**Hand-over after the visit to the prosthetics clinics**

The clinics fit people who have lost a forearm. They want a bionic prosthetic hand: a myoelectric left hand of small adult size, on its own demonstration stand. A candidate puts on two electrodes and tries the grips at a table before a socket is made. They expect 500 a year. It is a premium product, and function comes before cost.

**Must fit**
- Quick-disconnect wrist of the 45 mm size, turned by hand in 15° steps.
- Two electrodes, 22 × 15 × 5 mm, 5 to 19 V, with three-pin plugs.

**Size and mass**
- Wrist parting line to middle fingertip: 185 mm at most. Top of the wrist to the middle knuckle: 85 mm at most. Palm width: 80 mm at most.
- Stand height: 140 mm at most.
- Hand with wrist 390 g; complete with stand 610 g.

**Use**
- Tripod grip of 30 N, key grip of 20 N, and a 15.5 kg bag carried in hooked fingers.
- Each finger closes on its own round uneven objects. Fingers and thumb close fully within 1.2 s.
- A grip must outlast a loss of power.
- A fingertip takes 32 N pushing it back, a finger 44 N sideways, and the thumb tip 40 N pushing it open.
- A knock on the back of a finger must not damage its drive.
- The clinic changes a finger with hand tools, without opening the palm.
- Dry indoor use in air up to 45 °C, with no mains lead during a session. Anything that charges it must satisfy IEC 60601-1, because the electrodes touch skin.

**Our side**
We are a small precision-engineering shop. There is money for short-run moulds only, and two fitters build every hand at the bench.

---

## What the loads ask of a finger

The bag weighs 152 N, or 38 N a finger. The harder case is 32 N pushing back a nearly straight finger, on the pad 30 mm past the middle joint. Knuckle and middle joint move together, so the load has an effective arm of about 96 mm and asks 3.1 N m at the knuckle. With a drive lever of 7.5 mm, the drive must hold about 410 N. It must hold this without current, so the drive has to lock itself.

## Where five motors go

| Choice | Taken | Alternative | Why it loses |
|---|---|---|---|
| Finger motor | in the palm | inside the finger | the motor is 28 mm long; the little finger's first bone is 26 mm |
| Motor and screw | side by side, spur gears | in line | 4 flange + 28 motor + 5.2 shaft + 30.5 screw housing + 13 to the knuckle = 80.7 mm at the little finger, so 87 mm at the middle one; the limit is 85 |
| Opening the finger | spring, with the drive pin in a slot | rigid link both ways | a knock would run straight into a screw that cannot yield |
| Thumb swing | by the other hand, two detents | sixth drive | about 27 g more on a hand that is already heavy |
| Battery | in the stand | in the hand | 100 g of the 390 g |

The knuckles stand about 17 mm apart and fan from 7° to −8°. At the gears, 44 mm lower, the drives are about 13 mm apart, and each housing is 11.6 mm wide. Gear centres of 9.6 mm leave 1.05 mm of wall between the motor and the nut's bore.

## The finger drive in numbers

The 10 mm gear motor gives 0.089 N m at stall and 960 rpm. Two 24-tooth gears of module 0.4 pass this 1:1 to a 3 × 0.75 screw.

- **Pull:** 2π × 89 / 0.75 = 746 N without friction; at about 34% efficiency, 250 N.
- **Locking:** the lead angle is 5.4°. Greased steel on bronze has a friction angle near 10°, so the screw holds.
- **Speed:** the nut travels 12.3 mm at 12 mm/s, so 90° takes 1.03 s.
- **Tripod grip:** at 50° of knuckle bend, 250 N × 8.65 mm = 2.16 N m. Over an effective arm of 95 mm this is 23 N a finger, or about 45 N for two before joint friction. The thumb's locked screw takes the reaction.
- **Bag:** on the middle finger 38 N × 26 mm = 0.99 N m. At 90° the lever is 5.3 mm, so the nut holds 187 N.

A 3 × 8 mm thrust bearing takes the pull and a small ball bearing takes the side load. The small bearing's outer ring floats by 0.25 mm, so it carries no thrust. Half a millimetre past straight, the nut's foot meets a bush. That stop is the datum for the Hall count, which a ferroelectric memory keeps when the power is off.

## A finger that gives way

A clevis link pulls a pin at the lower end of a curved slot in the proximal piece. A knock folds the finger about 57° while the pin runs up the slot and the screw feels nothing. A torsion spring at the middle joint then opens it. The price is weak opening: 24 N mm at the joint gives about 0.24 N at the tip.

A crossed four-bar bends the middle joint 102° while the knuckle turns 90°. Its one link is hard-rolled 301 with a neck of 3.4 × 2 mm.

Sideways, 44 N at 42 mm from the index knuckle is shared by two bushes 5.2 mm apart: 44 × 42 / 5.2 = 355 N each, against 1260 N that they bear. The longer middle finger gives about 390 N.

## The thumb

The fifth motor lies in the thumb and turns its screw directly. The nut bears in a slot of the bracket, 12 mm from the pivot. For a 26 N key force over about 74 mm the nut needs 26 × 74 / 12 = 160 N, and 250 N is there. The controller limits the force to 26 N. Full flexion needs 11.8 mm of nut travel, or 0.98 s.

The bracket swings 68° on an upright 3 mm pin. A ball plunger on a 14 mm arm drops into a seat at each end. Seated, it presses with about 21 N on a 45° flank: 21 × 14 = 0.29 N m, and about 0.4 N m with friction. The arm's boss stops on the chassis.

## Pieces, and what 500 a year allows

| Pieces | Material | Process and what it asks |
|---|---|---|
| Chassis, knuckle blocks, thumb bracket | aluminium 7075 | milled; no tool to pay for, cutter radii in the pockets |
| Actuator housings, wrist ring | aluminium 6061 | housings milled; ring turned and milled |
| Proximal pieces, three lengths | stainless 316 | investment cast; holes reamed, slot machined |
| Distal pieces, thumb body and tip | aluminium A356 | investment cast; bores reamed |
| Screws | stainless 303 | turned, with thread reliefs |
| Nuts, middle sleeves, guide shoes | phosphor bronze | turned or milled |
| Gears; clevis links | brass C360 | hobbed; milled |
| Finger links; thumb link | stainless 301; 304 | laser cut, eyes reamed |
| Return springs | stainless 301 | coiled from flat wire |
| Detent plate | stainless 420 | laser cut, countersunk, hardened |
| Main board | FR4 | reflow soldered |
| Back shell, program key | PC-ABS | injection moulded in short-run tools |
| Lead clamps | acetal | injection moulded |
| Pads, thumb cap, gaiters | silicone | moulded, bonded |
| Stand tube and foot | acetal | turned and milled |

Motors, bearings, bushes, pins, ball plunger, wrist coupling, pack, switch, charging socket and electrodes are bought.

## Current, leads and covers

The 7.4 V pack stands in the tube and also suits the electrodes. One motor stalls at 8.4 V / 5.2 Ω = 1.6 A at most; its bridge's resistance brings this to 1.56 A, so five take 7.8 A. The pack and switch bear 10 A, the board's supply plug 9 A and the switch's plug 8.5 A; the maker of the coupling must confirm 7.8 A for its contacts. The coupling's coaxial contacts carry supply and signals through the wrist to the board under the back shell.

No wire enters a finger. The thumb's lead is clamped on the bracket near the swing axis and again on the chassis, and bows freely between. Two folds in the thumb's gaiter take up the swing.

## Building it, and changing a finger

The fitters build actuators, fingers and thumb as modules. Four actuators lie in a nest, and the chassis is laid over them and screwed on. Fingers slide into T-slots from the palm side. Board, gaiter, thumb and wrist follow. Leads are plugged in through the open back, and the shell closes it.

To change a finger, the clinic pushes out one pin, runs the nut in, and loosens the M3 set screw that wedges a ball under the block. The palm stays closed.

## Check against the brief

- **Length to the fingertip:** met, 166 mm of 185. **To the middle knuckle:** met, 77.5 mm of 85. **Palm width:** met, 71 mm of 80. **Stand:** met, 124 mm of 140.
- **Mass:** missed. Fingers 76, finger drives 108, thumb 63, chassis 64, blocks, board and covers 50, wrist 72: an estimated 433 g against 390. With a stand of about 241 g it is 674 g against 610. Even aluminium 7075 for the stainless proximal pieces, an estimated 35 g of the fingers, would save only 35 × (1 − 2.8 / 8) = 23 g of the 43 over, so the buyer must decide.
- **Tripod and key grip:** 45 N before friction and 26 N by calculation; to be tested.
- **Closing time:** met without load at 7.4 V, 1.03 s for fingers and 0.98 s for the thumb against 1.2 s. Below 1.03 × 7.4 / 1.2 = 6.4 V the fingers are too slow, so the low-battery limit must be set above that, with a margin for friction.
- **32, 44 and 40 N loads:** the fingers' screws, links and bushes hold by calculation: 410 / 3.14 = 131 MPa in the screw's 2 mm relief against about 240, 200 MPa in the link's neck against about 800, and 390 N on a bush against 1260; the castings and the thumb are to be tested.
- **15.5 kg bag:** the drives hold it; the bought wrist coupling is to be tested.
- **Grip without power:** met by the screw's lead angle; to be confirmed under vibration. Letting go without power is missed: switching off does not release a grip. To free anyone caught in it, each finger drive, and the thumb's for the key grip, needs a release that works by hand without power; its room and mass have to be worked out.
- **Each finger on its own:** met, with a motor each.
- **Knock:** met for the first 57° of fold from straight; a knock that drives the pin to the slot's end is to be tested.
- **Finger change:** met, with the hand switched on to run the nut in. **Wrist:** met, 45 mm size, 360° / 24 teeth = 15°. **Electrodes:** met, 22 × 15 × 5 mm with three-pole plugs, on 7.4 V within 5 to 19 V.
- **No mains lead in use:** met; session length to be tested.
- **45 °C:** met by calculation for the board's 3.3 V supply, with a switching regulator. A linear one would lose (7.4 − 3.3) × 0.15 = 0.6 W and reach an estimated 141 °C against a limit of 125 °C. At 85% efficiency the switching one loses 0.09 W and, shedding its heat the same way, reaches 45 + (141 − 45) × 0.09 / 0.6 = 59 °C. Its ripple must stay off the electrode signals; to be tested. The heat of the motors and their bridges in the closed palm, grip after grip, is not in this sum; to be tested in air at 45 °C.
- **IEC 60601-1:** depends on a separate medical charger, 8.4 V and 1 A; to be tested.
- **500 a year:** two hands a working day, one for each fitter; a timed trial build must show whether a day is enough.
- **Cost:** not costed; nine moulds and eight wax tools for the castings must be quoted against the money for short-run moulds.

Other trade-offs: on a foot no wider than its 45 mm tube, the stand is estimated to tip on a slope of 7.5°. The foot is therefore 90 mm across: tan 7.5° × 90 / 45 = 0.26, or about 15°, for about 13 g more.  The finger joints are open, so the hand is not waterproof.

The releases for fingers and thumb are not yet in the model that follows, and no hand should reach a clinic without them. Will the clinics accept 433 g for the hand and 674 g with its stand, plus the weight of the releases?

design.py (build123d, millimetres) builds the pieces and their assembly, and ends with product, the parts list, where each made piece names the folder of its shop programs. Its other words: bodies: what moves as one, the first standing still; joins: how the copies of a body hold; joints: a tree, each at 0 in the pose drawn; stops: copies that meet at the end of a range; loops: pins that close a linkage; couples: gears, screws, belts and cables; followers: pushed along until they touch; springs: their two ends; cables: drawn only; order: each copy with the way it comes from, and how far; show: about six seconds of the product at work; slings: cloth or cord fast to two bodies; bends: pressed aside as the other moves; yearly: how many are made in a year; spec: the ratings, loads, sizes and flows of such a product; drives: what moves each axis; tools: tool points with their payload. Part 1 of 4:

FILE: design.py
"""Myoelectric left hand, small size, on its demonstration stand.
The back of the hand faces +x, the thumb side is +y."""
import functools
import math
from bisect import bisect

from build123d import *


# ---------------------------------------------------------------- stand
STAND_D, STAND_BORE, STAND_H = 45, 40, 124  # for a quick-disconnect wrist of the 45 mm size
FOOT_D, FOOT_H, FOOT_SPIGOT, FOOT_FLOOR, LEAD_IN = 90, 2, 8, 4, 0.4  # twice as wide as the tube: it stands on a slope of about 15 degrees
FOOT_SCREW_Z, FOOT_SCREW_ANGLES = 6, (45, 210)  # the foot comes off for the cells
PACK, PACK_FOAM, PACK_TURN = (37, 18.6, 70), 0.7, -20  # two 18650 cells side by side under their protection board, in a band of 1 mm foam tape, turned clear of the screws
PACK_PLUGS = {"switch": (3.5, 0, (6.9, 7, 9)), "wrist": (12.5, 0, (5.2, 10.2, 8)), "charger": (-7, 0, (3.1, 4.5, 4))}  # x, y and size of the keyed plugs on its top; the first and last pass the panel holes and nuts
PACK_SOCKET_H, SLACK_Z = 2.5, 32  # the leads hang in loops beside the pack, long enough to plug it in outside the tube
OUTLET_ANGLE, OUTLET_W, OUTLET_H = -112, 8, 3.8  # where the electrode cable leaves
SWITCH_ANGLE, SWITCH_Z, SWITCH_FLAT, SWITCH_FLAT_H, SWITCH_HOLE = 2, 97, 21.3, 17, 12.2
JACK_ANGLE, JACK_Z, JACK_FLAT, JACK_FLAT_H, JACK_HOLE = 122, 84, 21.8, 12, 8.2
SOCKET_H, SOCKET_SCREW_Z = 17, 116
SOCKET_SCREW_ANGLES = [SWITCH_ANGLE + 90 * k for k in range(4)]

# ---------------------------------------------------------------- wrist
RING_D, RING_TOP_D, RING_H, RING_BAND, RING_GAP = 47, 43, 11.8, 6.5, 0.2
RING_BORE, RING_PLATE, RING_RECESS = 41, 3.5, 1
CABLE_SLOT = (-4.5, 13.5, -3.3, 1.5)  # x0, x1, y0, y1: the wrist's lead passes ring and chassis with its plug on
BASE = STAND_H + RING_GAP + RING_H  # top of the ring: the palm's sizes count from here
PLUG_D, PLUG_H, PLUG_PILOT, COAX_D, COAX_H = 28.6, 23, 0.5, 9, 12  # hand side of the coupling
PLUG_TOP = BASE - RING_RECESS - RING_PLATE + PLUG_PILOT
BALL_D, BALLS, BALL_R, BALL_Z = 3, 12, 13.8, 120
CROWN_TEETH, CROWN_H = 24, 1.5  # steps of 15 degrees
RELEASE_ANGLE, RELEASE_W, RELEASE_H, RELEASE_Z, RELEASE_OUT, RELEASE_TRAVEL = -11, 11, 6, 128, 1.2, 1
PLUG_SCREW_R, PLUG_SCREW_ANGLES = 10, (60, 180, 290)  # unevenly spaced: they clock the plug
RING_SCREW_R, RING_SCREW_ANGLES = 16.7, (45, 165, 195, 315)
WRIST_RANGE = 340

# ---------------------------------------------------------------- palm: rows are (z, x0, x1, half width, fullness at the back, at the palm)
PALM = [(0, -21, 21, 21, 2, 2), (5, -20.9, 20.9, 21.2, 2, 2), (10, -20.3, 20.6, 23.2, 2.2, 2.2), (18, -18.9, 20, 27, 2.45, 2.6),
        (26, -18, 19.7, 30, 2.75, 3), (39, -17.2, 19, 33, 2.95, 2.8), (54, -16.9, 18.2, 34.8, 3.1, 2.6), (66, -16, 17.2, 35.5, 3.1, 2.6),
        (74, -14.5, 15.9, 35.5, 3.1, 2.6), (86, -13, 14.6, 35.5, 3.1, 2.6)]
SKIN_WALL, SEAM, EDGE = 1.5, 0.15, 0.3
RIM = [(-35.5, 68), (-33.5, 75, 7), (-26, 77.3, 20), (-19, 78.2, 20), (-11, 81.2, 20), (-3, 81.4, 20), (7, 84.2, 20), (16, 82.2, 20), (25, 82.8, 20), (33.5, 80.5, 7), (35.5, 73.5)]
RIM_T, RIM_CROWN, RIM_ROUND = 2.2, 15.3, 1.2
SHELL_EDGE = [(3, 90), (3, 55.5, 2), (9.3, 48.5, 14), (7.6, 8.6, 5), (25, 10.6)]  # x, z
TENDON_LENGTH, TENDON_R, TENDON_HIGH = 26, 3, 0.7
SHELL_SCREWS = [(-16.7, 70.5), (16.7, 73), (-9.5, 13.5)]  # y, z
BOSS_D, INSERT_D, INSERT_L = 5.6, 3, 3
GATE_TAB, GATE_TAB_DRAFT = (11.6, -13, 10.7), 2  # x0, y1, top: the shell is gated on a tab inside its lower edge, where the vestige touches nothing
KEY_Z, KEY_L, KEY_W, KEY_TOP, KEY_FLANGE_X, KEY_FLANGE_T, KEY_TRAVEL = 57, 16, 9.6, 18.2, 14.8, 0.9, 0.25
BEZEL_W, BEZEL_HIGH, BEZEL_LEAN = 2.2, 0.55, 2  # the raised ring round the key also keeps a sleeve from pressing it
KEY_PAD = 0.3  # 0.5 mm foam between key and switch takes up the tolerances
LAMP_Z, LAMP_D = 62.3, 3.5
GAITER_EDGE = [(-40, 48.5), (-27, 48.5, 10), (-15, 57.5, 10), (15, 57.5, 10), (27, 48.5, 10), (40, 48.5)]  # y, z
RIBS, RIB_Z, RIB_PITCH, RIB_R, RIB_HIGH, RIB_START = 10, 12.6, 3.6, 1.3, 0.6, 276
WINDOW_W, WINDOW_Z, WINDOW_R = 17, (8.5, 27), 4  # the thumb's opening in the gaiter

# ---------------------------------------------------------------- chassis but for its rim and side strips
FLANGE_D, FLANGE_TOP = 38.4, 4
RAIL_OUT = [(FLANGE_D / 2, -RING_RECESS), (FLANGE_D / 2, 6, 6), (24.2, 18, 30), (27.9, 26, 30), (30.6, 38, 30), (31.6, 45, 2.5), (31.6, 48.7, 2.05), (34.3, 48.7, 0), (35.5, 64, 40)]
RAIL_IN = [(16.6, FLANGE_TOP, 2.6), (21.6, 18, 30), (25.6, 26, 30), (28.1, 38, 30), (29.2, 47, 10), (31.1, 53, 4)]
RAIL_X, RAIL_TOP = (-4.5, 6), 52
PLATE_X, PLATE_EDGE = (-14.2, -12.4), [(11, FLANGE_TOP), (15.5, 24, 30)]
DECK_X, DECK_HALF, SHOULDER_X, FLANK_HALF = 11, 24, 8.2, 32
BOARD_GAP, RELIEF, STANDOFF_D = 0.5, (13.8, 77.5), 5  # half width and top of the recess that keeps the board's copper off the deck
WALL_X, WALL_TOP, LEDGE_X, LEDGE_HALF = -2.5, 75.5, -7.3, 9.6
SIDE_TOPS = {-1: 68.6, 1: 74.1}  # the side walls end under the knuckle pins
SHELL_POST, THUMB_POST, SWING_LEDGE_TOP = (-14.2, 16.5), (3.3, 8.9), 15.5  # y0 and top of each; their other walls stop the thumb's swing
BAY_Y, LUG_Z, LUG_W, LUG_X = 0, (24.1, 28), 7, -4.5

# ---------------------------------------------------------------- fingers, each in the frame of its knuckle axis
# knuckle (x, y, z), fan, proximal length, distal piece, flexion as it stands
FINGERS = {"index": ((0.5, 25.5, 76.5), 7, 30, "Index", 11), "middle": ((2, 8.5, 77.5), 2, 34, "Long", 18),
           "ring": ((2.5, -8.5, 75), -3, 30, "Long", 18), "little": ((0.5, -25.5, 71), -8, 26, "Short", 17)}
LENGTHS = {"Short": 26, "Medium": 30, "Long": 34}
FLEXION = 90
FINGER_W, CHANNEL_W, TONGUE_W, LINK_T, LINK_SLOT = 12, 8.6, 8.2, 2, 2.3
PIN_D, RUN_D, KNUCKLE_PIN_D = 2, 2.04, 3
PRESS, SEAT, BOND = 0.02, 0.01, 0.025  # pins' holes are reamed PRESS and bearings' seats SEAT under size; hubs leave BOND for retaining compound
LINK_BASE, LINK_TOP, LINK_EYE = (2.8, 5), (-4.2, 3.1), 2  # crossed four-bar: the middle joint turns 1.13 times the knuckle
LINK_NECK, LINK_CLEAR = 3.4, 0.25  # beside the spring: 32 N on the fingertip put 200 MPa on it, a quarter of what the hard-rolled strip bears
DRIVE_PIN, SLOT, SLOT_W = (-5.8, 6.4), ((-5.4, 10.2), (-4, 14)), 2.05
CLEVIS_L, CLEVIS_W, CLEVIS_R = 8.5, 8, 1.9
HEAD_R, EAR_R, TONGUE_R, BRIDGE_Z, BRIDGE_GAP, BRIDGE_X, BACK_R = 4.4, 2.9, 3.2, 11.5, 3.45, 5.2, 4
SHOULDER = [(5.6, 4.5), (4.4, 4.3), (BRIDGE_GAP, 3.9), (2.4, 3.2)]  # the back rounds off toward the middle joint: distance from it, x
BLOCK_X, HORN, HORN_Z, HORN_W, SLOT_FLOOR = (-4.2, 6.8), (3.8, 10.4, 1), 6.2, 4.8, -0.3
NOTCH_Z, NOTCH_W = 8.2, 6.2  # where the proximal piece's back begins to close round the horn, and what stays open
FLOOR_Z, SOLE_Z, FOOT_T, FOOT_W, POCKET_W, TEE_W, LIP_X, LIP_Z = -10.5, -9.7, 2.55, 11.2, 12.6, 13.8, -1.9, -5.2
LOCK_Z, LOCK_X, LOCK_L = -6.6, -4.4, 8  # M3 x 8 set screw behind a 3 mm ball
LOCK_BALL = (LOCK_X + LOCK_L + 0.87, FLOOR_Z + BALL_D / 2)
KNUCKLE_BUSH = (3.02, 4.5, 3)  # PTFE-lined, as fitted: each bears 1260 N, and the limit loads put 360 N on it
SLEEVE_D = 4  # the middle joint's bronze bearing, and the spring's arbor
# flat wire, wound on edge: 24 N mm on the straight finger, four times what its weight asks; 55 N mm and 1350 MPa in a fist
SPRING_DEEP, SPRING_WIDE, SPRING_R, SPRING_TURNS, SPRING_PITCH, SPRING_LEG, SPRING_ROOM, SPRING_PRELOAD = 0.7, 0.5, 2.6, 9, 0.51, 7.5, 5.4, 75
SPRING_OUT = SPRING_R + SPRING_DEEP / 2
# distal pieces: rows (z, x0, x1, half width); the line between metal and pad (x, z)
DISTAL = {"Long": [(1, -5.3, 4.3, 6), (12, -5.1, 4.4, 5.8), (21, -4.7, 4.7, 5.5), (25, -4.9, 4.3, 5.3), (31, -6.1, 2.3, 4.8), (38.3, -7.5, -0.6, 4.1)],
          "Short": [(1, -5.3, 4.3, 6), (10, -5.4, 4.2, 5.7), (15, -5.7, 3.2, 5.3), (18, -6, 2.3, 5.1), (21, -6.4, 1, 4.7), (24.5, -6.9, -0.4, 4.1)]}
PAD_LINE = {"Long": [(-2.2, 0), (-2.2, 25, 12), (-7.4, 45)], "Short": [(-2.2, 0), (-3.2, 17, 12), (-7, 31)]}
DISTAL["Index"], PAD_LINE["Index"] = DISTAL["Long"], PAD_LINE["Long"]
FINGER_N, TIP_DOME, HOLLOW_W, DISTAL_WALL = 2.6, 4.2, 5, 1.8
CUFF_Z, CUFF_SLOPE, CUFF_H, CUFF_PROUD = 4.6, 0.5, 2.4, 0.4
LOBES = {"Index": [(1.5, 0), (1.5, 18, 6), (-3, 26)], "Long": [(1, 0), (1, 7.5, 2), (-3, 14)], "Short": [(1, 0), (1, 7.2, 2), (-3.5, 12.5)]}  # the pads rise at their sides
AIR_D, AIR_DEEP, AIR_PITCH = 2.6, 1.3, 4.5

# ---------------------------------------------------------------- finger actuator, in the same frame
MODULE, TEETH, GEAR_T, BACKLASH = 0.4, 24, 2.5, 0.04
SCREW_X = -8
MOTOR_X = SCREW_X + MODULE * TEETH
MOTOR_D, MOTOR_L, NOSE_D, NOSE_L = 10, 28, 4, 2.3
FACE_SCREW, FACE_SCREW_R, FACE_SCREW_DEEP, FACE_SEAT = (1.4, 0.3, 4), 3.6, 3.5, 0.9  # thread, pitch, length: two in each motor's face clock its lead
SHAFT_D, SHAFT_FLAT, SHAFT_L = 3, 1.3, 5.2
HOUSING_Z, HOUSING_STEP = (-43.5, -13), -37.5
GUIDE_D, GUIDE_R, GEARCASE_R, MOUNT, MOUNT_R = 6.8, 4.5, 5.1, (-4.3, 3.9), 1.9
GUIDE_BUSH, NUT_WAY = (6, 7, 6), 6.4  # the bush is shut in by the chassis, whose hole for the nut is smaller
OVERRUN = 0.5  # so far past the straight finger the nut's foot meets the bush: the open stop and datum, wherever the finger is held
GUARD_R, GUARD_X, GUARD_H = (5.35, 6.05), -3, 3  # a skirt keeps the palm's gaiter out of the gear
SCREW_BEARING, WEB_Z, WEB_HOLE = (3, 6, 2.5), (-37.1, -36.1), 4.4  # MR63, pressed on the screw up to a shoulder
BEARING_SLIP, BEARING_FLOAT = 0.02, 0.25  # its outer ring slides in its seat and never meets the web, so it takes no thrust
SCREW_BEARING_Z = WEB_Z[0] - BEARING_FLOAT - SCREW_BEARING[2]
THRUST, THUMB_THRUST = (3, 8, 3.5), (5, 10, 4)  # F3-8M, F5-10M
GEAR_TOP = HOUSING_Z[0] - 0.2
MOTOR_Z = HOUSING_Z[0] + NOSE_L
LEAD = 0.75  # a lead angle of 5.4 degrees locks itself; the motor's stall pulls the nut with 250 N
SCREW_TIP, COLLAR_D, COLLAR_T, COLLAR_PLAY, HUB_D, RELIEF_D, RELIEF_L = -16.6, 5.5, 0.8, 0.15, 3.8, 2, 1.2
# the screw's end is stepped down: its M2.5 nut, at 0.2 N m, clamps the gear against the step, and the collar keeps its play
END_D, END_FLAT, END_PITCH, END_THREAD, END_UNDERCUT, SCREW_END, GEAR_NUT = 2.5, 1, 0.45, 3.2, (2.2, 0.5), -48.6, (5, 2)
NUT_D, NUT_FOOT_D, NUT_Z, NUT_THREAD, NUT_BORE, NUT_FORK = 5.95, 6.73, (-19.7, 2.3), 6, 3.2, 2.1
NUT_PIN_L, NUT_PIN_CROWN = 5.8, 0.2  # as long as the nut is thick: flat pliers leave it centred, with 2.4 mm2 and 85 MPa in each cheek at the limit load

# ---------------------------------------------------------------- thumb; its body's frame lies on the screw's axis, at the height of the pivot
SWING_AT, OPPOSED, SWING, SWING_PIN_L = (-11.5, 12, 20), 5, 68, 28  # opposed, it points between index and middle finger
PIVOT_OUT, PIVOT_D, THUMB_TILT, THUMB_RANGE = 12, 3, 35, (-9, 43)
THUMB_ARM, SLOT_ANGLE, SLOT_R = 12, 22, (11.9, 14)  # the nut slides in a slot that points away from the pivot
BRACKET_Z, BRACKET_W, BRACKET_GAP = (-10, 4), 10, 4.4
# an arm on the bracket carries a ball plunger over a hardened plate with two greased seats, countersunk at 90 degrees: 0.4 N m, or 7 N at the tip
DETENT_R, DETENT_ANGLE, DETENT_BOSS_R, DETENT_NECK, DETENT_STEP = 14, 10, 4.6, 3, 3
DETENT_PLATE_T, DETENT_HOLE, DETENT_SEAT_D, DETENT_RIM, DETENT_PLAY, PLATE_PIN_R, PLATE_PIN_L = 1, 2, 2.8, 2.6, 0.06, 8, 6
MAGNET_R = 8.5  # in the opposed position the magnet lies under the Hall switch
THUMB_N, THUMB_FACET = 2.6, 3.4  # fullness of its back, and of the flatter face toward the fingers
THUMB_SECTION, THUMB_Z = (-7, 11, 8, THUMB_FACET, THUMB_N), (13.3, 47.3)  # x0, x1, half width
HOOD_W, HOOD_TOP, HOOD_R = 9, 50, 1.5  # that face runs on over the link; it ends short of the cap, where the bent tip clears it
THUMB_FORK, THUMB_LEG, THUMB_LUG_R, THUMB_EAR_R, THUMB_BORE = 10.5, 7.4, 3.5, 4, 10.4
THUMB_CHANNEL, PLUG_CHANNEL = (9.7, 5), (8.4, 7.6)  # x1 and width, for the link and for the motor's plug
THUMB_MOTOR_Z, THUMB_LOCK_Z = 19.3, 35
THUMB_SCREW_TIP, THUMB_COLLAR, THUMB_NUT_D = -9.6, (7.5, 11.8, 12.8), 5
KEEPER_X, END_PLAY = 2.6, 0.2  # two pins under the screw's collar take a knock on the thumb's back
SHOE_D, SHOE_W, SHOE_T, SHOE_FLOOR, GUIDE_SCREW_L, BARREL_NUT_L = 5.5, 4, 2.3, 0.8, 4, 10.2
GUIDE_W, GUIDE_Z, GUIDE_CORNER, LEG_END = 4.06, (-9.9, 7.8), 1.3, (0, -7.8, 3.7)
# the motor's lead is clamped on the bracket, close to the swing axis, and on a lug of the chassis; it bows freely between them
CLAMP, CLAMP_END, CLAMP_REACH, CLAMP_GROOVE, CLAMP_SCREW_L = (9, 3.2, 2), 1.9, 4, (4, 0.5), 5  # the groove pinches six cores of 0.6 side by side
BRACKET_CLAMP, CHASSIS_CLAMP = (-4, -3.3), (23.5, 26)  # their screws: x and z on the bracket's cheek, y and z on the rail's back
END_JOINT, THUMB_LINK_R, THUMB_LINK_TOP = (2, 52), 4.5, (5.2, 1.8)
THUMB_TIP = [(0, -6.8, 9, 7.6), (6, -6.7, 8.6, 7.5), (11, -6.5, 7, 7), (15, -6.2, 5, 6.2)]
THUMB_DOME, COLLAR_Z, STEM = 5.3, (4.3, 5.8), (-3.8, 3.5, 8, 14)  # the stem: x0, x1, width, top
BOOT = [(-9.7, -6.9, 20.5, 9.9, 3, 4.2), (-2, -7.6, 24, 9.9, 3.6, 4), (2, -7.9, 22, 9.9, 3.6, 3.8), (7, -8.2, 16.8, 10.1, 3.3, 3.5), (14, -8.5, 13.4, 10, 3.3, 3.2),
        (25, -8.3, 12.5, 9.4, THUMB_FACET, 2.7), (30, -7.9, 11.9, 8.9, THUMB_FACET, THUMB_N)]  # the last two: fullness toward the palm and away from it
BOOT_DOME, BOOT_WALL = 5, 1
# the boot's root covers the palm's window: rows (distance from the swing axis, from and to across the bracket, half height)
ROOT = [(-8, -5, 14, 8), (-4.5, -8.5, 19, 9.8), (-1, -10, 20.5, 10.4), (2, -10.3, 19.2, 10.5), (4.5, -10.5, 16.3, 10.6), (7, -10.5, 13.3, 10.7), (9.9, -10.5, 12, 10.7)]
ROOT_Z, ROOT_N, ROOT_LEAN = -3.3, 4, 6
# two folds stand round it, parallel to the palm: distance, from and to across, from top to bottom, corner radius. They pay out 18 mm where the swing asks for 13
FOLDS, FOLD_T = [(10.4, -17, 15.5, -14.8, 17.5, 10), (14.7, -15, 13.5, -15.8, 13, 8)], 3.2
LAP_X, LAP_Y, LAP_Z, LAP_R, LAP_T = 1.5, -3, (2, 31.5), 8, 1  # the root's flange lies flat on the palm and is bonded there, 4 wide all round

# ---------------------------------------------------------------- main board: x across the palm, y up it
BOARD_T, BOARD_HALF = 1, 17
ANTENNA_TAB = (-22.5, 27.5, 38.5)  # x0, y0, y1: the radio's antenna stands out beside the board, 5 mm from the nearest metal
BOARD_EDGE = [(6.8, 4.3, 1), (14.3, 4.3, 1), (14.3, 15, 1), (BOARD_HALF, 22, 2), (BOARD_HALF, 60, 1), (13.7, 60, 1), (13.7, 74, 2), (-13.7, 74, 2), (-13.7, 60, 1), (-BOARD_HALF, 60, 1),
              (-BOARD_HALF, ANTENNA_TAB[2], 1), (ANTENNA_TAB[0], ANTENNA_TAB[2], 1), (*ANTENNA_TAB[:2], 1), (-BOARD_HALF, ANTENNA_TAB[1], 1), (-BOARD_HALF, 17.4, 2), (6.8, 17.4, 1)]
BOARD_SCREWS = [(0, 70.5), (9.3, 6.6)]
# sockets: where the mouth lies, the way it faces, and the poles (motors Hirose DF52, 0.8 mm pitch; Hall switch JST SH, 1 mm; from the wrist Pico-Lock, 1.5 mm)
SOCKETS = {"index": (BOARD_HALF - 2, 55, 0, 6), "middle": (BOARD_HALF - 2, 44, 0, 6), "thumb": (BOARD_HALF - 2, 33, 0, 6),
           "little": (2 - BOARD_HALF, 55, 180, 6), "ring": (2 - BOARD_HALF, 44, 180, 6), "hall": (1 - BOARD_HALF, 23.5, 180, 3), "wrist": (-0.4, 18, -90, 8)}
MOTOR_SOCKET, HALL_SOCKET, SUPPLY_SOCKET, KEY_SWITCH = (2.8, 7, 1.75), (4.25, 5, 2.9), (6.1, 15.75, 2), (3.2, 4.2, 1.7)
KEY_SWITCH_Z = KEY_Z - 1


# ---------------------------------------------------------------- bought parts
SCREW_HEADS = {("pan", 1.4): (2.5, 0.8, 1.3), ("cap", 1.6): (3, 1.6, 1.5), ("cap", 2): (3.8, 2, 1.5), ("cap", 2.5): (4.5, 2.5, 2), ("countersunk", 2): (4.48, 0, 1.3), ("countersunk", 2.5): (5.6, 0, 1.5), ("pan", 2): (4, 1.6, 2),
               ("pan", 1.6): (3.2, 1.3, 1.6), ("set", 2): (2, 0, 0.9), ("set", 3): (3, 0, 1.5), ("shoulder", 2.5): (5, 1.3, 2)}  # across, high, key
SHOULDER_L, WASHER_T, PLUG_OUT, HALL = 11.95, 1, 1.5, (1.5, 4, 3)
PLUNGER = (6, 14, 3.5, 1)  # thread, length, ball, stroke
SWITCH_DEPTH, SWITCH_TRAVEL, JACK_DEPTH, BOOT_L = 18, 1.5, 12, 5
ELECTRODE, LEAD_PLUG, LEAD_D, TIE_AT = (22, 15, 5), (14, 8, 6), 2.6, (-18.5, 4.4)
LEAD_PLUGS = [(-136, -172, -55), (-60, -132, 103)]  # x, y, heading on the table
ELECTRODES = [(25, -131, 43), (-50, -70, 60)]

UP, DOWN = (Align.CENTER, Align.CENTER, Align.MIN), (Align.CENTER, Align.CENTER, Align.MAX)
CUT, KEEP = Mode.SUBTRACT, Mode.INTERSECT


# ================================================================ sketches, lofts and holes
def polar(r, angle, about=(0, 0)):
    return about[0] + r * math.cos(math.radians(angle)), about[1] + r * math.sin(math.radians(angle))


def turned(point, angle):
    return polar(math.hypot(*point), math.degrees(math.atan2(point[1], point[0])) + angle)


def mirrored(points):
    return [(-p[0], *p[1:]) for p in reversed(points)]


def chain(bends):
    """A face bounded by arcs (start, middle, end) and the straight lines between them."""
    edges = []
    for (a, m, b), following in zip(bends, bends[1:] + bends[:1]):
        if (a - b).length > 1e-5:
            edges.append(Edge.make_three_point_arc(a, m, b))
        if (b - following[0]).length > 1e-5:
            edges.append(Edge.make_line(b, following[0]))
    face = Face(Wire(edges))
    return face if face.normal_at().Z > 0 else -face


def outline(*corners):
    """A face through corners (u, v) or (u, v, radius)."""
    points, bends = [Vector(*c[:2]) for c in corners], []
    for k, (corner, p) in enumerate(zip(corners, points)):
        back, on = (points[k - 1] - p).normalized(), (points[(k + 1) % len(points)] - p).normalized()
        r, half = corner[2] if len(corner) > 2 else 0, math.radians(back.get_angle(on)) / 2
        if r and half < 1.57:
            bends.append((p + back * (r / math.tan(half)), p + (back + on).normalized() * (r / math.sin(half) - r), p + on * (r / math.tan(half))))
        else:
            bends.append((p, p, p))
    return chain(bends)


def belt(*circles):
    """The face inside a belt that runs anticlockwise round circles (u, v, r); it passes inside those with a negative r."""
    ways = [math.atan2(b[1] - a[1], b[0] - a[0]) - math.asin((b[2] - a[2]) / math.dist(a[:2], b[:2])) for a, b in zip(circles, circles[1:] + circles[:1])]
    bends = []
    for k, (u, v, r) in enumerate(circles):
        wrap = (ways[k] - ways[k - 1]) % math.tau if r > 0 else -((ways[k - 1] - ways[k]) % math.tau)
        if r and abs(wrap) > 5:  # the belt runs past this one
            return belt(*circles[:k], *circles[k + 1:])
        bends.append(tuple(Vector(u + r * math.sin(ways[k - 1] + f * wrap), v - r * math.cos(ways[k - 1] + f * wrap)) for f in (0, 0.5, 1)))
    return chain(bends)


def span(u0, u1, v0, v1, r=0):
    return outline((u0, v0, r), (u1, v0, r), (u1, v1, r), (u0, v1, r))


def round_point(row, angle):
    """A point on the full, rounded section (z, x0, x1, half width, fullness at +x, at -x)."""
    z, x0, x1, half, *full = row
    c, s = polar(1, angle)
    n = full[0] if c > 0 else full[-1]
    k = (abs(c) ** n + abs(s) ** n) ** (-1 / n)
    return Vector((x0 + x1) / 2 + (x1 - x0) / 2 * c * k, half * s * k, z)


def section(row, seam=191.25, count=32):
    return Wire([Edge.make_spline([round_point(row, seam + 360 * k / count) for k in range(count)], periodic=True, parameters=list(range(count + 1)))])


def row_at(rows, place, places=None):
    """The row at a place between the given ones, on curves that never overshoot them."""
    places = places or [r[0] for r in rows]
    rates = [[(v - u) / (q - p) for u, v in zip(a, b)] for a, b, p, q in zip(rows, rows[1:], places, places[1:])]
    slopes = [rates[0], *([2 * p * q / (p + q) if p * q > 0 else 0 for p, q in zip(a, b)] for a, b in zip(rates, rates[1:])), rates[-1]]
    k = min(max(bisect(places, place) - 1, 0), len(rows) - 2)
    h = places[k + 1] - places[k]
    t = (place - places[k]) / h
    return [(1 + 2 * t) * (1 - t) ** 2 * a + t * (1 - t) ** 2 * h * p + t * t * (3 - 2 * t) * b + t * t * (t - 1) * h * q
            for a, b, p, q in zip(rows[k], rows[k + 1], slopes[k], slopes[k + 1])]


def dome(row, depth, lean=0):
    """Rows that close a body beyond its last row."""
    z, x0, x1, half, *full = row
    rows = []
    for angle in (20, 40, 58, 72, 83):
        f, rise = polar(1, angle)
        x = (x0 + x1) / 2 + lean * abs(depth) * rise
        rows.append((z + depth * rise, x - (x1 - x0) / 2 * f, x + (x1 - x0) / 2 * f, half * f, *(2 + (n - 2) * f for n in full)))
    return rows


def inside(rows, wall):
    """The rows of the room behind a wall."""
    out = []
    for k, row in enumerate(rows):
        a, b = rows[max(k - 1, 0)], rows[min(k + 1, len(rows) - 1)]
        d = [wall * math.hypot(1, (b[i] - a[i]) / (b[0] - a[0])) for i in (1, 2, 3)]
        out.append((row[0], row[1] + d[0], row[2] - d[1], row[3] - d[2], *row[4:]))
    return out


def lofted(rows, count=22, seam=191.25):
    """A smooth solid along z through rows."""
    places = [0]
    for a, b in zip(rows, rows[1:]):
        places.append(places[-1] + math.hypot(b[0] - a[0], max(abs(v - u) for u, v in zip(a[1:4], b[1:4]))))
    return Solid.make_loft([section(row_at(rows, places[-1] * k / (count - 1), places), seam) for k in range(count)])


def hole(at, along, d, depth, tap=0, tap_depth=0, ream=0, ream_depth=0, countersink=0, flat=False):
    return dict(at=tuple(Vector(at)), along=tuple(Vector(along)), d=d, depth=depth, tap=tap, tap_depth=tap_depth or depth, ream=ream, ream_depth=ream_depth or depth, countersink=countersink, flat=flat)


def bored(h):
    """What a hole takes away: mouth, thread or reamed size, drill and its point."""
    r, wide = h["d"] / 2, (h["tap"] or h["ream"] or h["d"]) / 2
    mouth = max(h["countersink"] / 2, wide)
    full = h["tap_depth"] if h["tap"] else h["ream_depth"]
    steps = [(0, 0), (mouth, 0), (wide, mouth - wide), (wide, full), (r, full), (r, h["depth"]), (0, h["depth"] + (0 if h["flat"] else 0.6 * r))]
    steps = [p for k, p in enumerate(steps) if p not in steps[:k] and (p[0] != r or p[1] != h["depth"] or full < h["depth"] or wide == r or not h["flat"])]
    return Plane(h["at"], z_dir=h["along"]).location * Solid.revolve(Plane.XZ * outline(*steps), 360, Axis.Z)


def across(point, d, width, **more):
    """A hole along y through the point (x, z) of a side view."""
    return hole((point[0], -width / 2, point[1]), (0, 1, 0), d, width + 0.5, **more)


def pin_hole(point, size, width):
    return across(point, round(size - 0.16, 1), width, ream=size, countersink=size + 0.3)


def clamp_hole(at, along):
    return hole(at, along, 1.25, CLAMP_SCREW_L + 0.5, tap=1.6, tap_depth=CLAMP_SCREW_L - 0.5)


def radial(angle, r, z):
    """A place on an upright cylinder, with its z pointing outward and its y up."""
    return Plane((*polar(r, angle), z), x_dir=(*polar(1, angle + 90), 0), z_dir=(*polar(1, angle), 0)).location


def way(place, direction):
    return tuple((place * Pos(direction)).position - place.position)


def spot(place, point=(0, 0, 0)):
    return tuple((place * Pos(point)).position)


# ================================================================ linkages
def middle_angle(length, knuckle):
    """How far the middle joint is bent at that angle of the knuckle."""
    link = math.dist(LINK_BASE, (LINK_TOP[0], LINK_TOP[1] + length))
    x, z = turned(LINK_BASE, -knuckle)
    d, r = math.hypot(x, z - length), math.hypot(*LINK_TOP)
    angle = math.atan2(z - length, x) - math.acos((r * r + d * d - link * link) / (2 * r * d)) - math.atan2(LINK_TOP[1], LINK_TOP[0])
    return (math.degrees(angle) + 180) % 360 - 180


def nut_height(knuckle):
    x, z = turned(DRIVE_PIN, knuckle)
    return z - math.sqrt(CLEVIS_L ** 2 - (x - SCREW_X) ** 2)


def bent(point, angle):
    """A frame at the point (x, z) of a side view, turned toward the palm."""
    return Pos(point[0], 0, point[1]) * Rot(0, -angle, 0)


def heading(a, b):
    return math.degrees(math.atan2(a[0] - b[0], b[1] - a[1]))


def knuckle_frame(name):
    at, fan, *_ = FINGERS[name]
    return Pos(at) * Rot(-fan, 0, 0)


def in_front(name, *points):
    """Points (y, z) of a finger's frame, as they lie in the chassis."""
    (_, y, z), fan, *_ = FINGERS[name]
    return [(y + turned(p[:2], -fan)[0], z + turned(p[:2], -fan)[1], *p[2:]) for p in points]


def under_knuckles(z, half, r):
    """A line that runs under all four knuckles at that height, from the little finger to the index."""
    return [p for name in reversed(FINGERS) for p in in_front(name, (-half, z, r), (half, z, r))]


HAND = Pos(0, 0, BASE)
BRACKET = HAND * Pos(SWING_AT) * Rot(0, 0, -OPPOSED)
THUMB = BRACKET * bent((-PIVOT_OUT, 0), THUMB_TILT) * Pos(-THUMB_ARM, 0, 0)
TIP = THUMB * bent(END_JOINT, 0)
THUMB_NUT_Z = THUMB_ARM * math.tan(math.radians(THUMB_TILT - SLOT_ANGLE))
THUMB_LINK_BASE = polar(THUMB_LINK_R, 180 + SLOT_ANGLE - THUMB_TILT, (THUMB_ARM, 0))
THUMB_LINK_END = (END_JOINT[0] + THUMB_LINK_TOP[0], END_JOINT[1] + THUMB_LINK_TOP[1])

DETENT_ANGLES = (DETENT_ANGLE - OPPOSED, DETENT_ANGLE - OPPOSED - SWING)  # of the bracket's arm in the chassis, opposed and lateral
SWING_STOPS = [polar(DETENT_R, a, SWING_AT)[1] + side * DETENT_BOSS_R for a, side in zip(DETENT_ANGLES, (1, -1))]  # y of the walls that it meets
PLATE_PIN = polar(PLATE_PIN_R, sum(DETENT_ANGLES) / 2)
DETENT_OUT = SWING_AT[2] + BRACKET_Z[0] - THUMB_POST[1] - DETENT_PLATE_T + (DETENT_SEAT_D - PLUNGER[2] * (math.sqrt(2) - 1)) / 2  # how far the seated ball stands out


def on_slot(r):
    """A point (x, z) of the bracket, so far from the pivot along the nut's slot."""
    return polar(r, 180 + SLOT_ANGLE, (-PIVOT_OUT, 0))


# ================================================================ stand and wrist
def tube_holes():
    screws = [hole((*polar(STAND_D / 2, a), z), (*polar(-1, a), 0), 2.2, 4, countersink=4.8)
              for z, angles in ((SOCKET_SCREW_Z, SOCKET_SCREW_ANGLES), (FOOT_SCREW_Z, FOOT_SCREW_ANGLES)) for a in angles]
    return screws, [hole((*polar(r, a), z), (*polar(-1, a), 0), d, 5) for a, r, z, d in
                    ((SWITCH_ANGLE, SWITCH_FLAT, SWITCH_Z, SWITCH_HOLE), (JACK_ANGLE, JACK_FLAT, JACK_Z, JACK_HOLE))]


def outlet_notch():
    return span(-OUTLET_W / 2, OUTLET_W / 2, FOOT_H - OUTLET_H, FOOT_H + OUTLET_H, 2.1)


def make_stand_tube():
    with BuildPart() as tube:
        with BuildSketch(Plane.XZ):
            add(outline((STAND_BORE / 2 + LEAD_IN, FOOT_H), (STAND_D / 2, FOOT_H), (STAND_D / 2, STAND_H), (STAND_BORE / 2 + LEAD_IN, STAND_H),
                        (STAND_BORE / 2, STAND_H - LEAD_IN), (STAND_BORE / 2, FOOT_H + LEAD_IN)))
        revolve(axis=Axis.Z)
        for angle, r, z, high in ((SWITCH_ANGLE, SWITCH_FLAT, SWITCH_Z, SWITCH_FLAT_H), (JACK_ANGLE, JACK_FLAT, JACK_Z, JACK_FLAT_H)):
            with Locations(radial(angle, r, z)):
                Box(STAND_D, high, 5, align=UP, mode=CUT)  # seats of the switch and the charging socket
        with BuildSketch(Plane(radial(OUTLET_ANGLE, STAND_D / 2, 0))):
            add(outlet_notch())
        extrude(amount=-5, mode=CUT)
        add([bored(h) for group in tube_holes() for h in group], mode=CUT)
    return tube.part


SPIGOT_R, FOOT_TOP, FOOT_TURN = STAND_BORE / 2 - 0.04, FOOT_H + FOOT_SPIGOT, OUTLET_ANGLE + 90
FOOT_PROFILE = [(SPIGOT_R - 0.5, FOOT_TOP), (SPIGOT_R, FOOT_TOP - 0.5), (SPIGOT_R, FOOT_H), (FOOT_D / 2 - 0.5, FOOT_H), (FOOT_D / 2, FOOT_H - 0.5), (FOOT_D / 2, 0.5), (FOOT_D / 2 - 0.5, 0)]


def foot_holes():
    return [hole((*polar(SPIGOT_R, a - FOOT_TURN), FOOT_SCREW_Z), (*polar(-1, a - FOOT_TURN), 0), 1.6, 8, tap=2, tap_depth=6.8) for a in FOOT_SCREW_ANGLES]


def pack_band():
    return belt(*[(side * (PACK[0] - PACK[1]) / 2, 0, PACK[1] / 2 + PACK_FOAM) for side in (-1, 1)])


def make_stand_foot():
    with BuildPart() as foot:
        with BuildSketch(Plane.XZ):
            add(outline((0, FOOT_TOP), *FOOT_PROFILE, (0, 0)))
        revolve(axis=Axis.Z)
        with BuildSketch(Plane.XY.offset(FOOT_FLOOR)):
            add(pack_band(), rotation=PACK_TURN)  # squeezes the pack's foam by 30%
        extrude(amount=FOOT_TOP, mode=CUT)
        with BuildSketch(Plane.XY.offset(FOOT_H)):
            add(span(-OUTLET_W / 2, OUTLET_W / 2, -STAND_D, -PACK[1] / 2 + 4, 3.1))  # way for the electrode cable
        extrude(amount=FOOT_TOP, mode=CUT)
        add([bored(h) for h in foot_holes()], mode=CUT)
    return foot.part


def ring_holes():
    top = RING_H - RING_RECESS
    return ([hole((*polar(PLUG_SCREW_R, a), top), (0, 0, -1), 2.7, RING_PLATE + 0.5, countersink=5.8) for a in PLUG_SCREW_ANGLES]
            + [hole((*polar(RING_SCREW_R, a), top), (0, 0, -1), 2.7, RING_PLATE + 0.5) for a in RING_SCREW_ANGLES])


RING_UNDER = RING_H - RING_RECESS - RING_PLATE
RING_PROFILE = [(RING_BORE / 2, 0), (RING_D / 2 - 0.4, 0), (RING_D / 2, 0.4), (RING_D / 2, RING_BAND), (RING_TOP_D / 2, RING_H),
                (FLANGE_D / 2 + 0.33, RING_H), (FLANGE_D / 2 + 0.03, RING_H - 0.3), (FLANGE_D / 2 + 0.03, RING_H - RING_RECESS), (0, RING_H - RING_RECESS),
                (0, RING_UNDER + PLUG_PILOT), (PLUG_D / 2 + 0.03, RING_UNDER + PLUG_PILOT), (PLUG_D / 2 + 0.03, RING_UNDER), (RING_BORE / 2, RING_UNDER)]


def cable_slot():
    return span(*CABLE_SLOT, 2.1)


def release_notch():
    return span(-RELEASE_W / 2 - 0.2, RELEASE_W / 2 + 0.2, -RELEASE_H, RELEASE_Z + RELEASE_H / 2 + 0.2 - (BASE - RING_H), RELEASE_H / 2 + 0.2)


def make_wrist_ring():
    with BuildPart() as ring:
        with BuildSketch(Plane.XZ):
            add(outline(*RING_PROFILE))
        revolve(axis=Axis.Z)
        with BuildSketch(Plane(radial(RELEASE_ANGLE, RING_D / 2, 0))):
            add(release_notch())
        extrude(amount=-4.5, mode=CUT)
        with BuildSketch():
            add(cable_slot())
        extrude(amount=RING_H, mode=CUT)
        add([bored(h) for h in ring_holes()], mode=CUT)
    return ring.part


def make_wrist_plug():
    """Hand side of the quick-disconnect coupling: ball cage, toothed crown and coaxial socket."""
    with BuildPart() as plug:
        Cylinder(PLUG_D / 2, PLUG_H, align=DOWN)
        chamfer(plug.edges().filter_by(GeomType.CIRCLE), 0.3)
        with Locations((0, 0, -PLUG_H)):
            Cylinder(PLUG_D / 2 - 3.5, CROWN_H, align=UP, mode=CUT)
            with PolarLocations(PLUG_D / 2 - 2, CROWN_TEETH):
                Box(5, 1.6, CROWN_H, align=UP, mode=CUT)
            Cylinder(COAX_D / 2 + 0.05, COAX_H, align=UP, mode=CUT)
        with Locations(*[radial(360 * k / BALLS, BALL_R - BALL_D, BALL_Z - PLUG_TOP) for k in range(BALLS)]):
            Cylinder(BALL_D / 2 + 0.02, 2 * BALL_D, align=UP, mode=CUT)
        with Locations(radial(RELEASE_ANGLE, PLUG_D / 2 - 4, RELEASE_Z - PLUG_TOP)):
            Cylinder(2.03, 5, align=UP, mode=CUT)
        with Locations(*[polar(PLUG_SCREW_R, a) for a in PLUG_SCREW_ANGLES]):
            Cylinder(1.25, 6, align=DOWN, mode=CUT)
    return plug.part


def make_release_button():
    with BuildPart() as button:
        with BuildSketch():
            SlotOverall(RELEASE_W, RELEASE_H)
        extrude(amount=-4)
        fillet(button.edges().group_by(Axis.Z)[-1], 2)
        with Locations((0, 0, -4)):
            Cylinder(2, RING_D / 2 + RELEASE_OUT - PLUG_D / 2 - RELEASE_TRAVEL, align=DOWN)
    return button.part


def make_wrist_socket():
    """Arm side of the coupling: ball groove and coaxial plug."""
    floor, bore = PLUG_TOP - PLUG_H - STAND_H - 0.05, PLUG_D / 2 + 0.05
    with BuildPart() as socket:
        with BuildSketch(Plane.XZ):
            add(outline((0, -SOCKET_H), (STAND_BORE / 2 - 0.5, -SOCKET_H), (STAND_BORE / 2 - 0.03, 0.5 - SOCKET_H), (STAND_BORE / 2 - 0.03, 0), (bore + 0.6, 0), (bore, -0.6),
                        (bore, floor), (COAX_D / 2, floor), (COAX_D / 2, floor + COAX_H - 1), (COAX_D / 2 - 0.5, floor + COAX_H - 0.5), (0, floor + COAX_H - 0.5)))
        revolve(axis=Axis.Z)
        with Locations((0, 0, BALL_Z - STAND_H)):
            Torus(BALL_R, BALL_D / 2 + 0.03, mode=CUT)
        with Locations(*[radial(a, STAND_BORE / 2, SOCKET_SCREW_Z - STAND_H) for a in SOCKET_SCREW_ANGLES]):
            Cylinder(1, 4.6, align=DOWN, mode=CUT)
    return socket.part


# ================================================================ chassis
def chassis_holes():
    holes = {"base": [hole((*polar(RING_SCREW_R, a), -RING_RECESS), (0, 0, 1), 2.05, 7, tap=2.5, tap_depth=6) for a in RING_SCREW_ANGLES], "jig": []}
    up = lambda x, y, *sizes, **more: hole((x, y, -RING_RECESS), (0, 0, 1), *sizes, **more)
    holes["base"] += [up(*SWING_AT[:2], 2.8, 30.5, ream=PIVOT_D - PRESS, countersink=3.4), up(SWING_AT[0] + PLATE_PIN[0], SWING_AT[1] + PLATE_PIN[1], 1.8, 11.5, ream=PIN_D - PRESS, countersink=2.4)]
    holes["back"] = [hole((DECK_X, y, z), (-1, 0, 0), 1.6, 6.5, tap=2, tap_depth=5) for y, z in BOARD_SCREWS]
    holes["back"] += [hole((DECK_X, y, z), (-1, 0, 0), 2.2, DECK_X - WALL_X + 0.5) for y, z in SHELL_SCREWS]
    holes["back"] += [clamp_hole((RAIL_X[1], *CHASSIS_CLAMP), (-1, 0, 0))]
    holes["palm"] = [hole((PLATE_X[0], *SHELL_SCREWS[2]), (1, 0, 0), 4.2, WALL_X - PLATE_X[0], flat=True)]
    for name in FINGERS:
        frame = knuckle_frame(name)
        down = lambda x, y, *sizes, **more: hole(spot(frame, (x, y, FLOOR_Z)), way(frame, (0, 0, -1)), *sizes, **more)
        holes["jig"] += [down(MOUNT[0], side * MOUNT[1], 2.2, 3, countersink=4.6) for side in (-1, 1)]
        holes["jig"] += [down(SCREW_X, 0, NUT_WAY, 2.6)]
    return holes


def board_relief():
    return span(-RELIEF[0], RELIEF[0], RAIL_TOP, RELIEF[1], 2.1)


def chassis_blank():
    """The chassis's outline, with the rim, which follows the shell and is rounded to a bead."""
    with BuildPart() as blank:
        with BuildSketch(Plane.YZ):
            add(outline(*RAIL_OUT, *reversed(RIM), *mirrored(RAIL_OUT)))
        extrude(amount=FLANGE_D / 2, both=True)
        with BuildSketch(Plane.XY.offset(60)):
            add(span(1, 40, -40, 40))
            add(Face(section((0, 2 - RIM_CROWN, RIM_CROWN, 35.7, 3.1))), mode=CUT)
        extrude(amount=40, mode=CUT)
        fillet([e for e in blank.edges() if e.center().Z > RIM[0][1] and min((e @ 0).X, (e @ 1).X) > 1], RIM_ROUND)
    return blank.part

def make_chassis():
    seat = under_knuckles(HOUSING_Z[1], 6.8, 2.6)
    ends = [(side * RAIL_IN[-1][0], p[1] - math.tan(math.radians(FINGERS[name][1])) * (side * RAIL_IN[-1][0] - p[0]), 2.05)
            for side, p, name in ((-1, seat[0], "little"), (1, seat[-1], "index"))]
    seat = [ends[0], *seat[1:-1], ends[1]]
    under_rim = [(y, z - RIM_T, *r) for y, z, *r in RIM]
    under_rim = [(-40, under_rim[0][1]), *under_rim, (40, under_rim[-1][1])]
    with BuildPart() as chassis:
        add(chassis_blank())
        # from the back: the deck under the board and the shell, and the room for the actuators
        with BuildSketch(Plane.YZ.offset(DECK_X)):
            add(outline((-40, FLANGE_TOP), (40, FLANGE_TOP), *reversed(under_rim)))
        extrude(amount=FLANGE_D, mode=CUT)
        with BuildSketch(Plane.YZ.offset(DECK_X - BOARD_GAP)):
            add(board_relief())
            with Locations(BOARD_SCREWS[0]):
                Circle(STANDOFF_D / 2, mode=CUT)
        extrude(amount=BOARD_GAP, mode=CUT)
        with BuildSketch(Plane.YZ.offset(SHOULDER_X)):
            for side, (y, z, _) in ((-1, under_rim[3]), (1, under_rim[-4])):
                add(outline((side * DECK_HALF, FLANGE_TOP), (side * DECK_HALF, z - 0.7, 2.6), (side * 40, z - 0.7), (side * 40, FLANGE_TOP)))
            add(outline((-40, FLANGE_TOP), (40, FLANGE_TOP), *reversed(under_rim)), mode=KEEP)
        extrude(amount=FLANGE_D, mode=CUT)
        with BuildSketch(Plane.YZ.offset(RAIL_X[1])):
            add([span(side * 14, side * 40, FLANGE_TOP, RAIL_TOP, 2.1) for side in (-1, 1)])
        extrude(amount=FLANGE_D, mode=CUT)
        with BuildSketch(Plane.YZ.offset(PLATE_X[1])):
            (a0, a_top), (b0, b_top), (b1, a1) = SHELL_POST, THUMB_POST, SWING_STOPS
            posts = [(-PLATE_EDGE[0][0], FLANGE_TOP, 2.1), (a0, a_top), (a1, a_top), (a1, FLANGE_TOP, 4.1), (b0, FLANGE_TOP, 4.1), (b0, b_top),
                     (b1, b_top, 2.1), (b1, SWING_LEDGE_TOP), (RAIL_IN[1][0] - 1, SWING_LEDGE_TOP, 2.1)]
            (y0, z0, _), (y1, z1, _), (y, z) = *RAIL_IN[1:3], CHASSIS_CLAMP
            tip, low, high = y + CLAMP_END - CLAMP[0], z - CLAMP[1] / 2, z + CLAMP[1] / 2
            lug = [(y0 + (y1 - y0) * (low - z0) / (z1 - z0), low, 2.1), (tip, low), (tip, high), (y1, high, 2.1)]  # for the clamp of the thumb's lead
            add(outline((-RAIL_IN[0][0], FLANGE_TOP, 2.1), *posts, RAIL_IN[1], *lug, *RAIL_IN[3:], *reversed(seat), *mirrored(RAIL_IN[1:])))
        extrude(amount=FLANGE_D, mode=CUT)
        # from the palm: the plate and its windows, the ledge, and the thumb's bay
        with BuildSketch(Plane.YZ.offset(PLATE_X[0])):
            add(outline((-40, FLANGE_TOP), *posts[4:6], (40, b_top), (40, 100), (-40, 100)))
        extrude(amount=-FLANGE_D, mode=CUT)
        for x, top in ((LEDGE_X, 100), (RAIL_X[0], None)):
            with BuildSketch(Plane.YZ.offset(x)):
                edge = [(*PLATE_EDGE[0], 2.1), PLATE_EDGE[1]]
                if top:
                    add([outline(*[(side * y, *rest) for y, *rest in [(40, FLANGE_TOP), *edge, (edge[-1][0], top), (40, top)]]) for side in (-1, 1)])
                else:
                    add(outline((-40, FLANGE_TOP), (-edge[0][0], FLANGE_TOP, 2.1), *mirrored(edge[1:]), (-edge[-1][0], 54), (-29, 54, 2.6), (-29, 100), (-40, 100)))
                    add(outline((40, FLANGE_TOP), *edge, (edge[-1][0], 59), (29, 59, 2.6), (29, 100), (40, 100)))
                add(span(0, 40, 0, b_top), mode=CUT)
            extrude(amount=-FLANGE_D, mode=CUT)
        with BuildSketch(Plane.YZ.offset(WALL_X)):
            for name in FINGERS:
                y0, y1 = -20 if name == "little" else -LEDGE_HALF, 20 if name == "index" else LEDGE_HALF
                add(outline(*in_front(name, (y0, FLOOR_Z, 2.55), (y1, FLOOR_Z, 2.55), (y1, 20), (y0, 20))))
        extrude(amount=-FLANGE_D, mode=CUT)
        with BuildSketch(Plane.YZ.offset(RAIL_X[0])):
            add(span(BAY_Y, 25, b_top, LUG_Z[0], 2.1))
        extrude(amount=-FLANGE_D, mode=CUT)
        with BuildSketch(Plane.YZ.offset(PLATE_X[0])):  # the upper lug of the swing pin
            add(span(SWING_AT[1] - LUG_W / 2, SWING_AT[1] + LUG_W / 2, *LUG_Z))
        extrude(amount=LUG_X - PLATE_X[0])
        # a pocket and a T-slot for each finger, open to the palm
        with BuildSketch(Plane.YZ.offset(BLOCK_X[1])):
            add(span(-FLANK_HALF + 2, FLANK_HALF - 2, WALL_TOP, 100))
        extrude(amount=-FLANGE_D, mode=CUT)
        for name, ((x, _, _), *_) in FINGERS.items():
            with BuildSketch(Plane.YZ.offset(x + LIP_X)):
                add(outline(*in_front(name, (-POCKET_W / 2, FLOOR_Z, 2.55), (POCKET_W / 2, FLOOR_Z, 2.55), (POCKET_W / 2, 20), (-POCKET_W / 2, 20))))
            extrude(amount=-FLANGE_D, mode=CUT)
            neck = TONGUE_W / 2 + 0.05
            half = [(TEE_W / 2, SOLE_Z, 1.28), (TEE_W / 2, SOLE_Z + FOOT_T + 0.05, 1.28), (neck, SOLE_Z + FOOT_T + 0.05), (neck, LIP_Z), (POCKET_W / 2, LIP_Z, 1.3), (POCKET_W / 2, 20)]
            with BuildSketch(Plane.YZ.offset(x + BLOCK_X[1])):
                add(outline(*in_front(name, *half, *mirrored(half))))
                add(outline(*in_front(name, (-neck, FLOOR_Z, 2.55), (neck, FLOOR_Z, 2.55), (neck, 0), (-neck, 0))))
            extrude(amount=-FLANGE_D, mode=CUT)
        # from the sides: room for the shell's flanks, and the slope up to the rim
        for side, top in SIDE_TOPS.items():
            with BuildSketch(Plane.XZ.offset(-side * FLANK_HALF)):
                edge = [(x - SEAM, z - SEAM, *r) for x, z, *r in SHELL_EDGE]
                add(outline((edge[0][0], top - 1.4, 1.1), edge[1], edge[2][:2], (FLANGE_D, edge[2][1]), (FLANGE_D, top + 4.2), (10, top + 4.2, 3)))
            extrude(amount=-side * 5, mode=CUT)
            with BuildSketch(Plane.XZ.offset(-side * (FLANK_HALF - 2.5))):
                add(outline((-10, top), (1, top, 4), (BLOCK_X[1] + 0.5, top + 5), (BLOCK_X[1] + 0.5, 100), (-10, 100)))
            extrude(amount=-side * 8, mode=CUT)
        # from below: the flange is round
        with BuildSketch(Plane.XY.offset(-RING_RECESS)):
            Rectangle(60, 60)
            Circle(FLANGE_D / 2 - 0.01, mode=CUT)
        extrude(amount=RING_RECESS + FLANGE_TOP + 1, mode=CUT)
        with BuildSketch(Plane.XY.offset(FLANGE_TOP)):
            add(span(-30, RAIL_X[0], 0, 30))
            Circle(FLANGE_D / 2 - 0.01, mode=CUT)
        extrude(amount=b_top - FLANGE_TOP + 0.5, mode=CUT)
        with BuildSketch(Plane.XY.offset(-RING_RECESS)):
            add(cable_slot())
        extrude(amount=b_top, mode=CUT)
        add([bored(h) for group in chassis_holes().values() for h in group], mode=CUT)
        with Locations(*[knuckle_frame(name) * Pos(MOUNT[0], side * MOUNT[1], FLOOR_Z) for name in FINGERS for side in (-1, 1)]):
            Cone(2.3, 3.3, 1, align=UP, mode=CUT)  # the countersinks run out in the pocket's corners
    return chassis.part


# ================================================================ finger actuator
def face_screw_seats(x, z):
    """Counterbores under a plate that a motor stands on."""
    return [hole((x, side * FACE_SCREW_R, z), (0, 0, 1), SCREW_HEADS["pan", FACE_SCREW[0]][0] + 0.2, FACE_SEAT, flat=True) for side in (-1, 1)]


def face_screw_holes(x, z, thick):
    return [hole((x, side * FACE_SCREW_R, z), (0, 0, 1), FACE_SCREW[0] + 0.1, thick + 0.5) for side in (-1, 1)]


def housing_holes():
    bottom, top = HOUSING_Z
    seat = bottom + THRUST[2] - 0.2
    return {"top": [hole((SCREW_X, 0, top), (0, 0, -1), GUIDE_D - 0.2, top - WEB_Z[1], ream=GUIDE_D, ream_depth=top - WEB_Z[1] - 0.5, flat=True),
                    *[hole((MOUNT[0], side * MOUNT[1], top), (0, 0, -1), 1.6, 6, tap=2, tap_depth=4.5) for side in (-1, 1)]],
            "bush": [hole((SCREW_X, 0, top), (0, 0, -1), GUIDE_BUSH[1] - PRESS, GUIDE_BUSH[2], countersink=GUIDE_BUSH[1] + 0.6, flat=True)],
            "seats": [hole((SCREW_X, 0, bottom), (0, 0, 1), THRUST[1] - SEAT, seat - bottom, countersink=THRUST[1] + 0.6, flat=True),
                      hole((SCREW_X, 0, seat), (0, 0, 1), SCREW_BEARING[1] + BEARING_SLIP, WEB_Z[0] - seat, flat=True)],
            "bottom": [hole((SCREW_X, 0, WEB_Z[0]), (0, 0, 1), WEB_HOLE, WEB_Z[1] - WEB_Z[0] + 0.5),
                       hole((MOTOR_X, 0, bottom), (0, 0, 1), NOSE_D - 0.2, NOSE_L + 1.5, ream=NOSE_D + 0.02),
                       *face_screw_seats(MOTOR_X, bottom), *face_screw_holes(MOTOR_X, bottom, NOSE_L)]}


def make_actuator_housing():
    bottom, top = HOUSING_Z
    ears = [(MOUNT[0], side * MOUNT[1], MOUNT_R) for side in (-1, 1)]
    lugs, half = [(MOTOR_X, side * FACE_SCREW_R, MOUNT_R) for side in (-1, 1)], MOUNT[1] + MOUNT_R
    with BuildPart() as housing:
        with BuildSketch(Plane.XY.offset(bottom)):
            add(belt((SCREW_X, 0, GUARD_R[1]), ears[0], lugs[0], (MOTOR_X, 0, GUIDE_R), lugs[1], ears[1]))
            add(span(-20, 20, -half, half), mode=KEEP)
        extrude(amount=NOSE_L)
        with BuildSketch(Plane.XY.offset(bottom)):
            with Locations((SCREW_X, 0)):
                Circle(GUARD_R[1])
                Circle(GUARD_R[0], mode=CUT)
            add(span(-20, SCREW_X + GUARD_X, -half, half), mode=KEEP)
        extrude(amount=-GUARD_H)
        with BuildSketch(Plane.XY.offset(bottom)):
            add(belt((SCREW_X, 0, GEARCASE_R), *ears))
        extrude(amount=HOUSING_STEP - bottom)
        with BuildSketch(Plane.XY.offset(bottom)):
            add(belt((SCREW_X, 0, GUIDE_R), *ears))
        extrude(amount=top - bottom)
        with Locations((MOTOR_X, 0, MOTOR_Z)):
            Cylinder(MOTOR_D / 2 + 0.15, top - bottom, align=UP, mode=CUT)
        add([bored(h) for group in housing_holes().values() for h in group], mode=CUT)
    return housing.part


def flatted(d, flat):
    """A shaft's section with a flat toward +x."""
    half = math.sqrt(d * d / 4 - flat * flat)
    return chain([(Vector(flat, half), Vector(-d / 2, 0), Vector(flat, -half))])


def hub_bore(d=SHAFT_D, flat=SHAFT_FLAT):
    return flatted(d + 2 * BOND, flat + BOND)


def broach_pilot(top, depth, d=SHAFT_D, flat=SHAFT_FLAT):
    """The largest drill that stays inside a flatted bore."""
    return hole(((flat - d / 2) / 2, 0, top), (0, 0, -1), d / 2 + flat, depth)


def make_motor():
    """Planetary head, coreless motor and Hall encoder in one can, with a pilot and two tapped holes in its face."""
    with BuildPart() as motor:
        Cylinder(MOTOR_D / 2, MOTOR_L, align=UP)
        chamfer(motor.edges().filter_by(GeomType.CIRCLE), 0.3)
        with BuildSketch(Plane.XZ):
            add([span(MOTOR_D / 2 - 0.2, MOTOR_D, z, z + 0.3) for z in (8, MOTOR_L - 2.5)])
        revolve(axis=Axis.Z, mode=CUT)
        Cylinder(NOSE_D / 2, NOSE_L, align=DOWN)
        with Locations((0, -FACE_SCREW_R), (0, FACE_SCREW_R)):
            Cylinder(FACE_SCREW[0] / 2, FACE_SCREW_DEEP, align=UP, mode=CUT)
        with Locations((0, 0, 3.1)):
            Cylinder(SHAFT_D / 2 + 0.03, 6, align=DOWN, mode=CUT)
    return motor.part


def make_motor_shaft():
    with BuildPart() as shaft:
        with Locations((0, 0, 3)):
            Cylinder(SHAFT_D / 2, 3 + NOSE_L + 0.2, align=DOWN)
        with BuildSketch():
            add(flatted(SHAFT_D, SHAFT_FLAT))
        extrude(amount=-SHAFT_L)
    return shaft.part


def gear_face(module, teeth, backlash):
    """Involute teeth of 20 degrees, one of them on +x."""
    pitch = module * teeth / 2
    base, root, tip = pitch * math.cos(math.radians(20)), pitch - 1.25 * module, pitch + module
    involute = lambda r: math.tan(math.acos(min(base / r, 1))) - math.acos(min(base / r, 1))
    half = lambda r: math.degrees((math.pi * module / 2 - backlash) / (2 * pitch) + involute(pitch) - involute(r))
    bends = []
    for k in range(teeth):
        at = lambda r, side: Vector(*polar(r, 360 * k / teeth + side * half(r)))
        flank = (base, (base + tip) / 2, tip)
        bends += [(at(root, -1),) * 3, tuple(at(r, -1) for r in flank), tuple(at(r, 1) for r in reversed(flank)), (at(root, 1),) * 3]
    return chain(bends)


def make_spur_gear(d=SHAFT_D, flat=SHAFT_FLAT):
    with BuildPart() as gear:
        with BuildSketch():
            add(gear_face(MODULE, TEETH, BACKLASH))
            add(hub_bore(d, flat), mode=CUT)
        extrude(amount=GEAR_T)
    return gear.part


COLLAR_Z0 = WEB_Z[1] + COLLAR_PLAY  # the collar, greased, meets the web only while the nut pushes
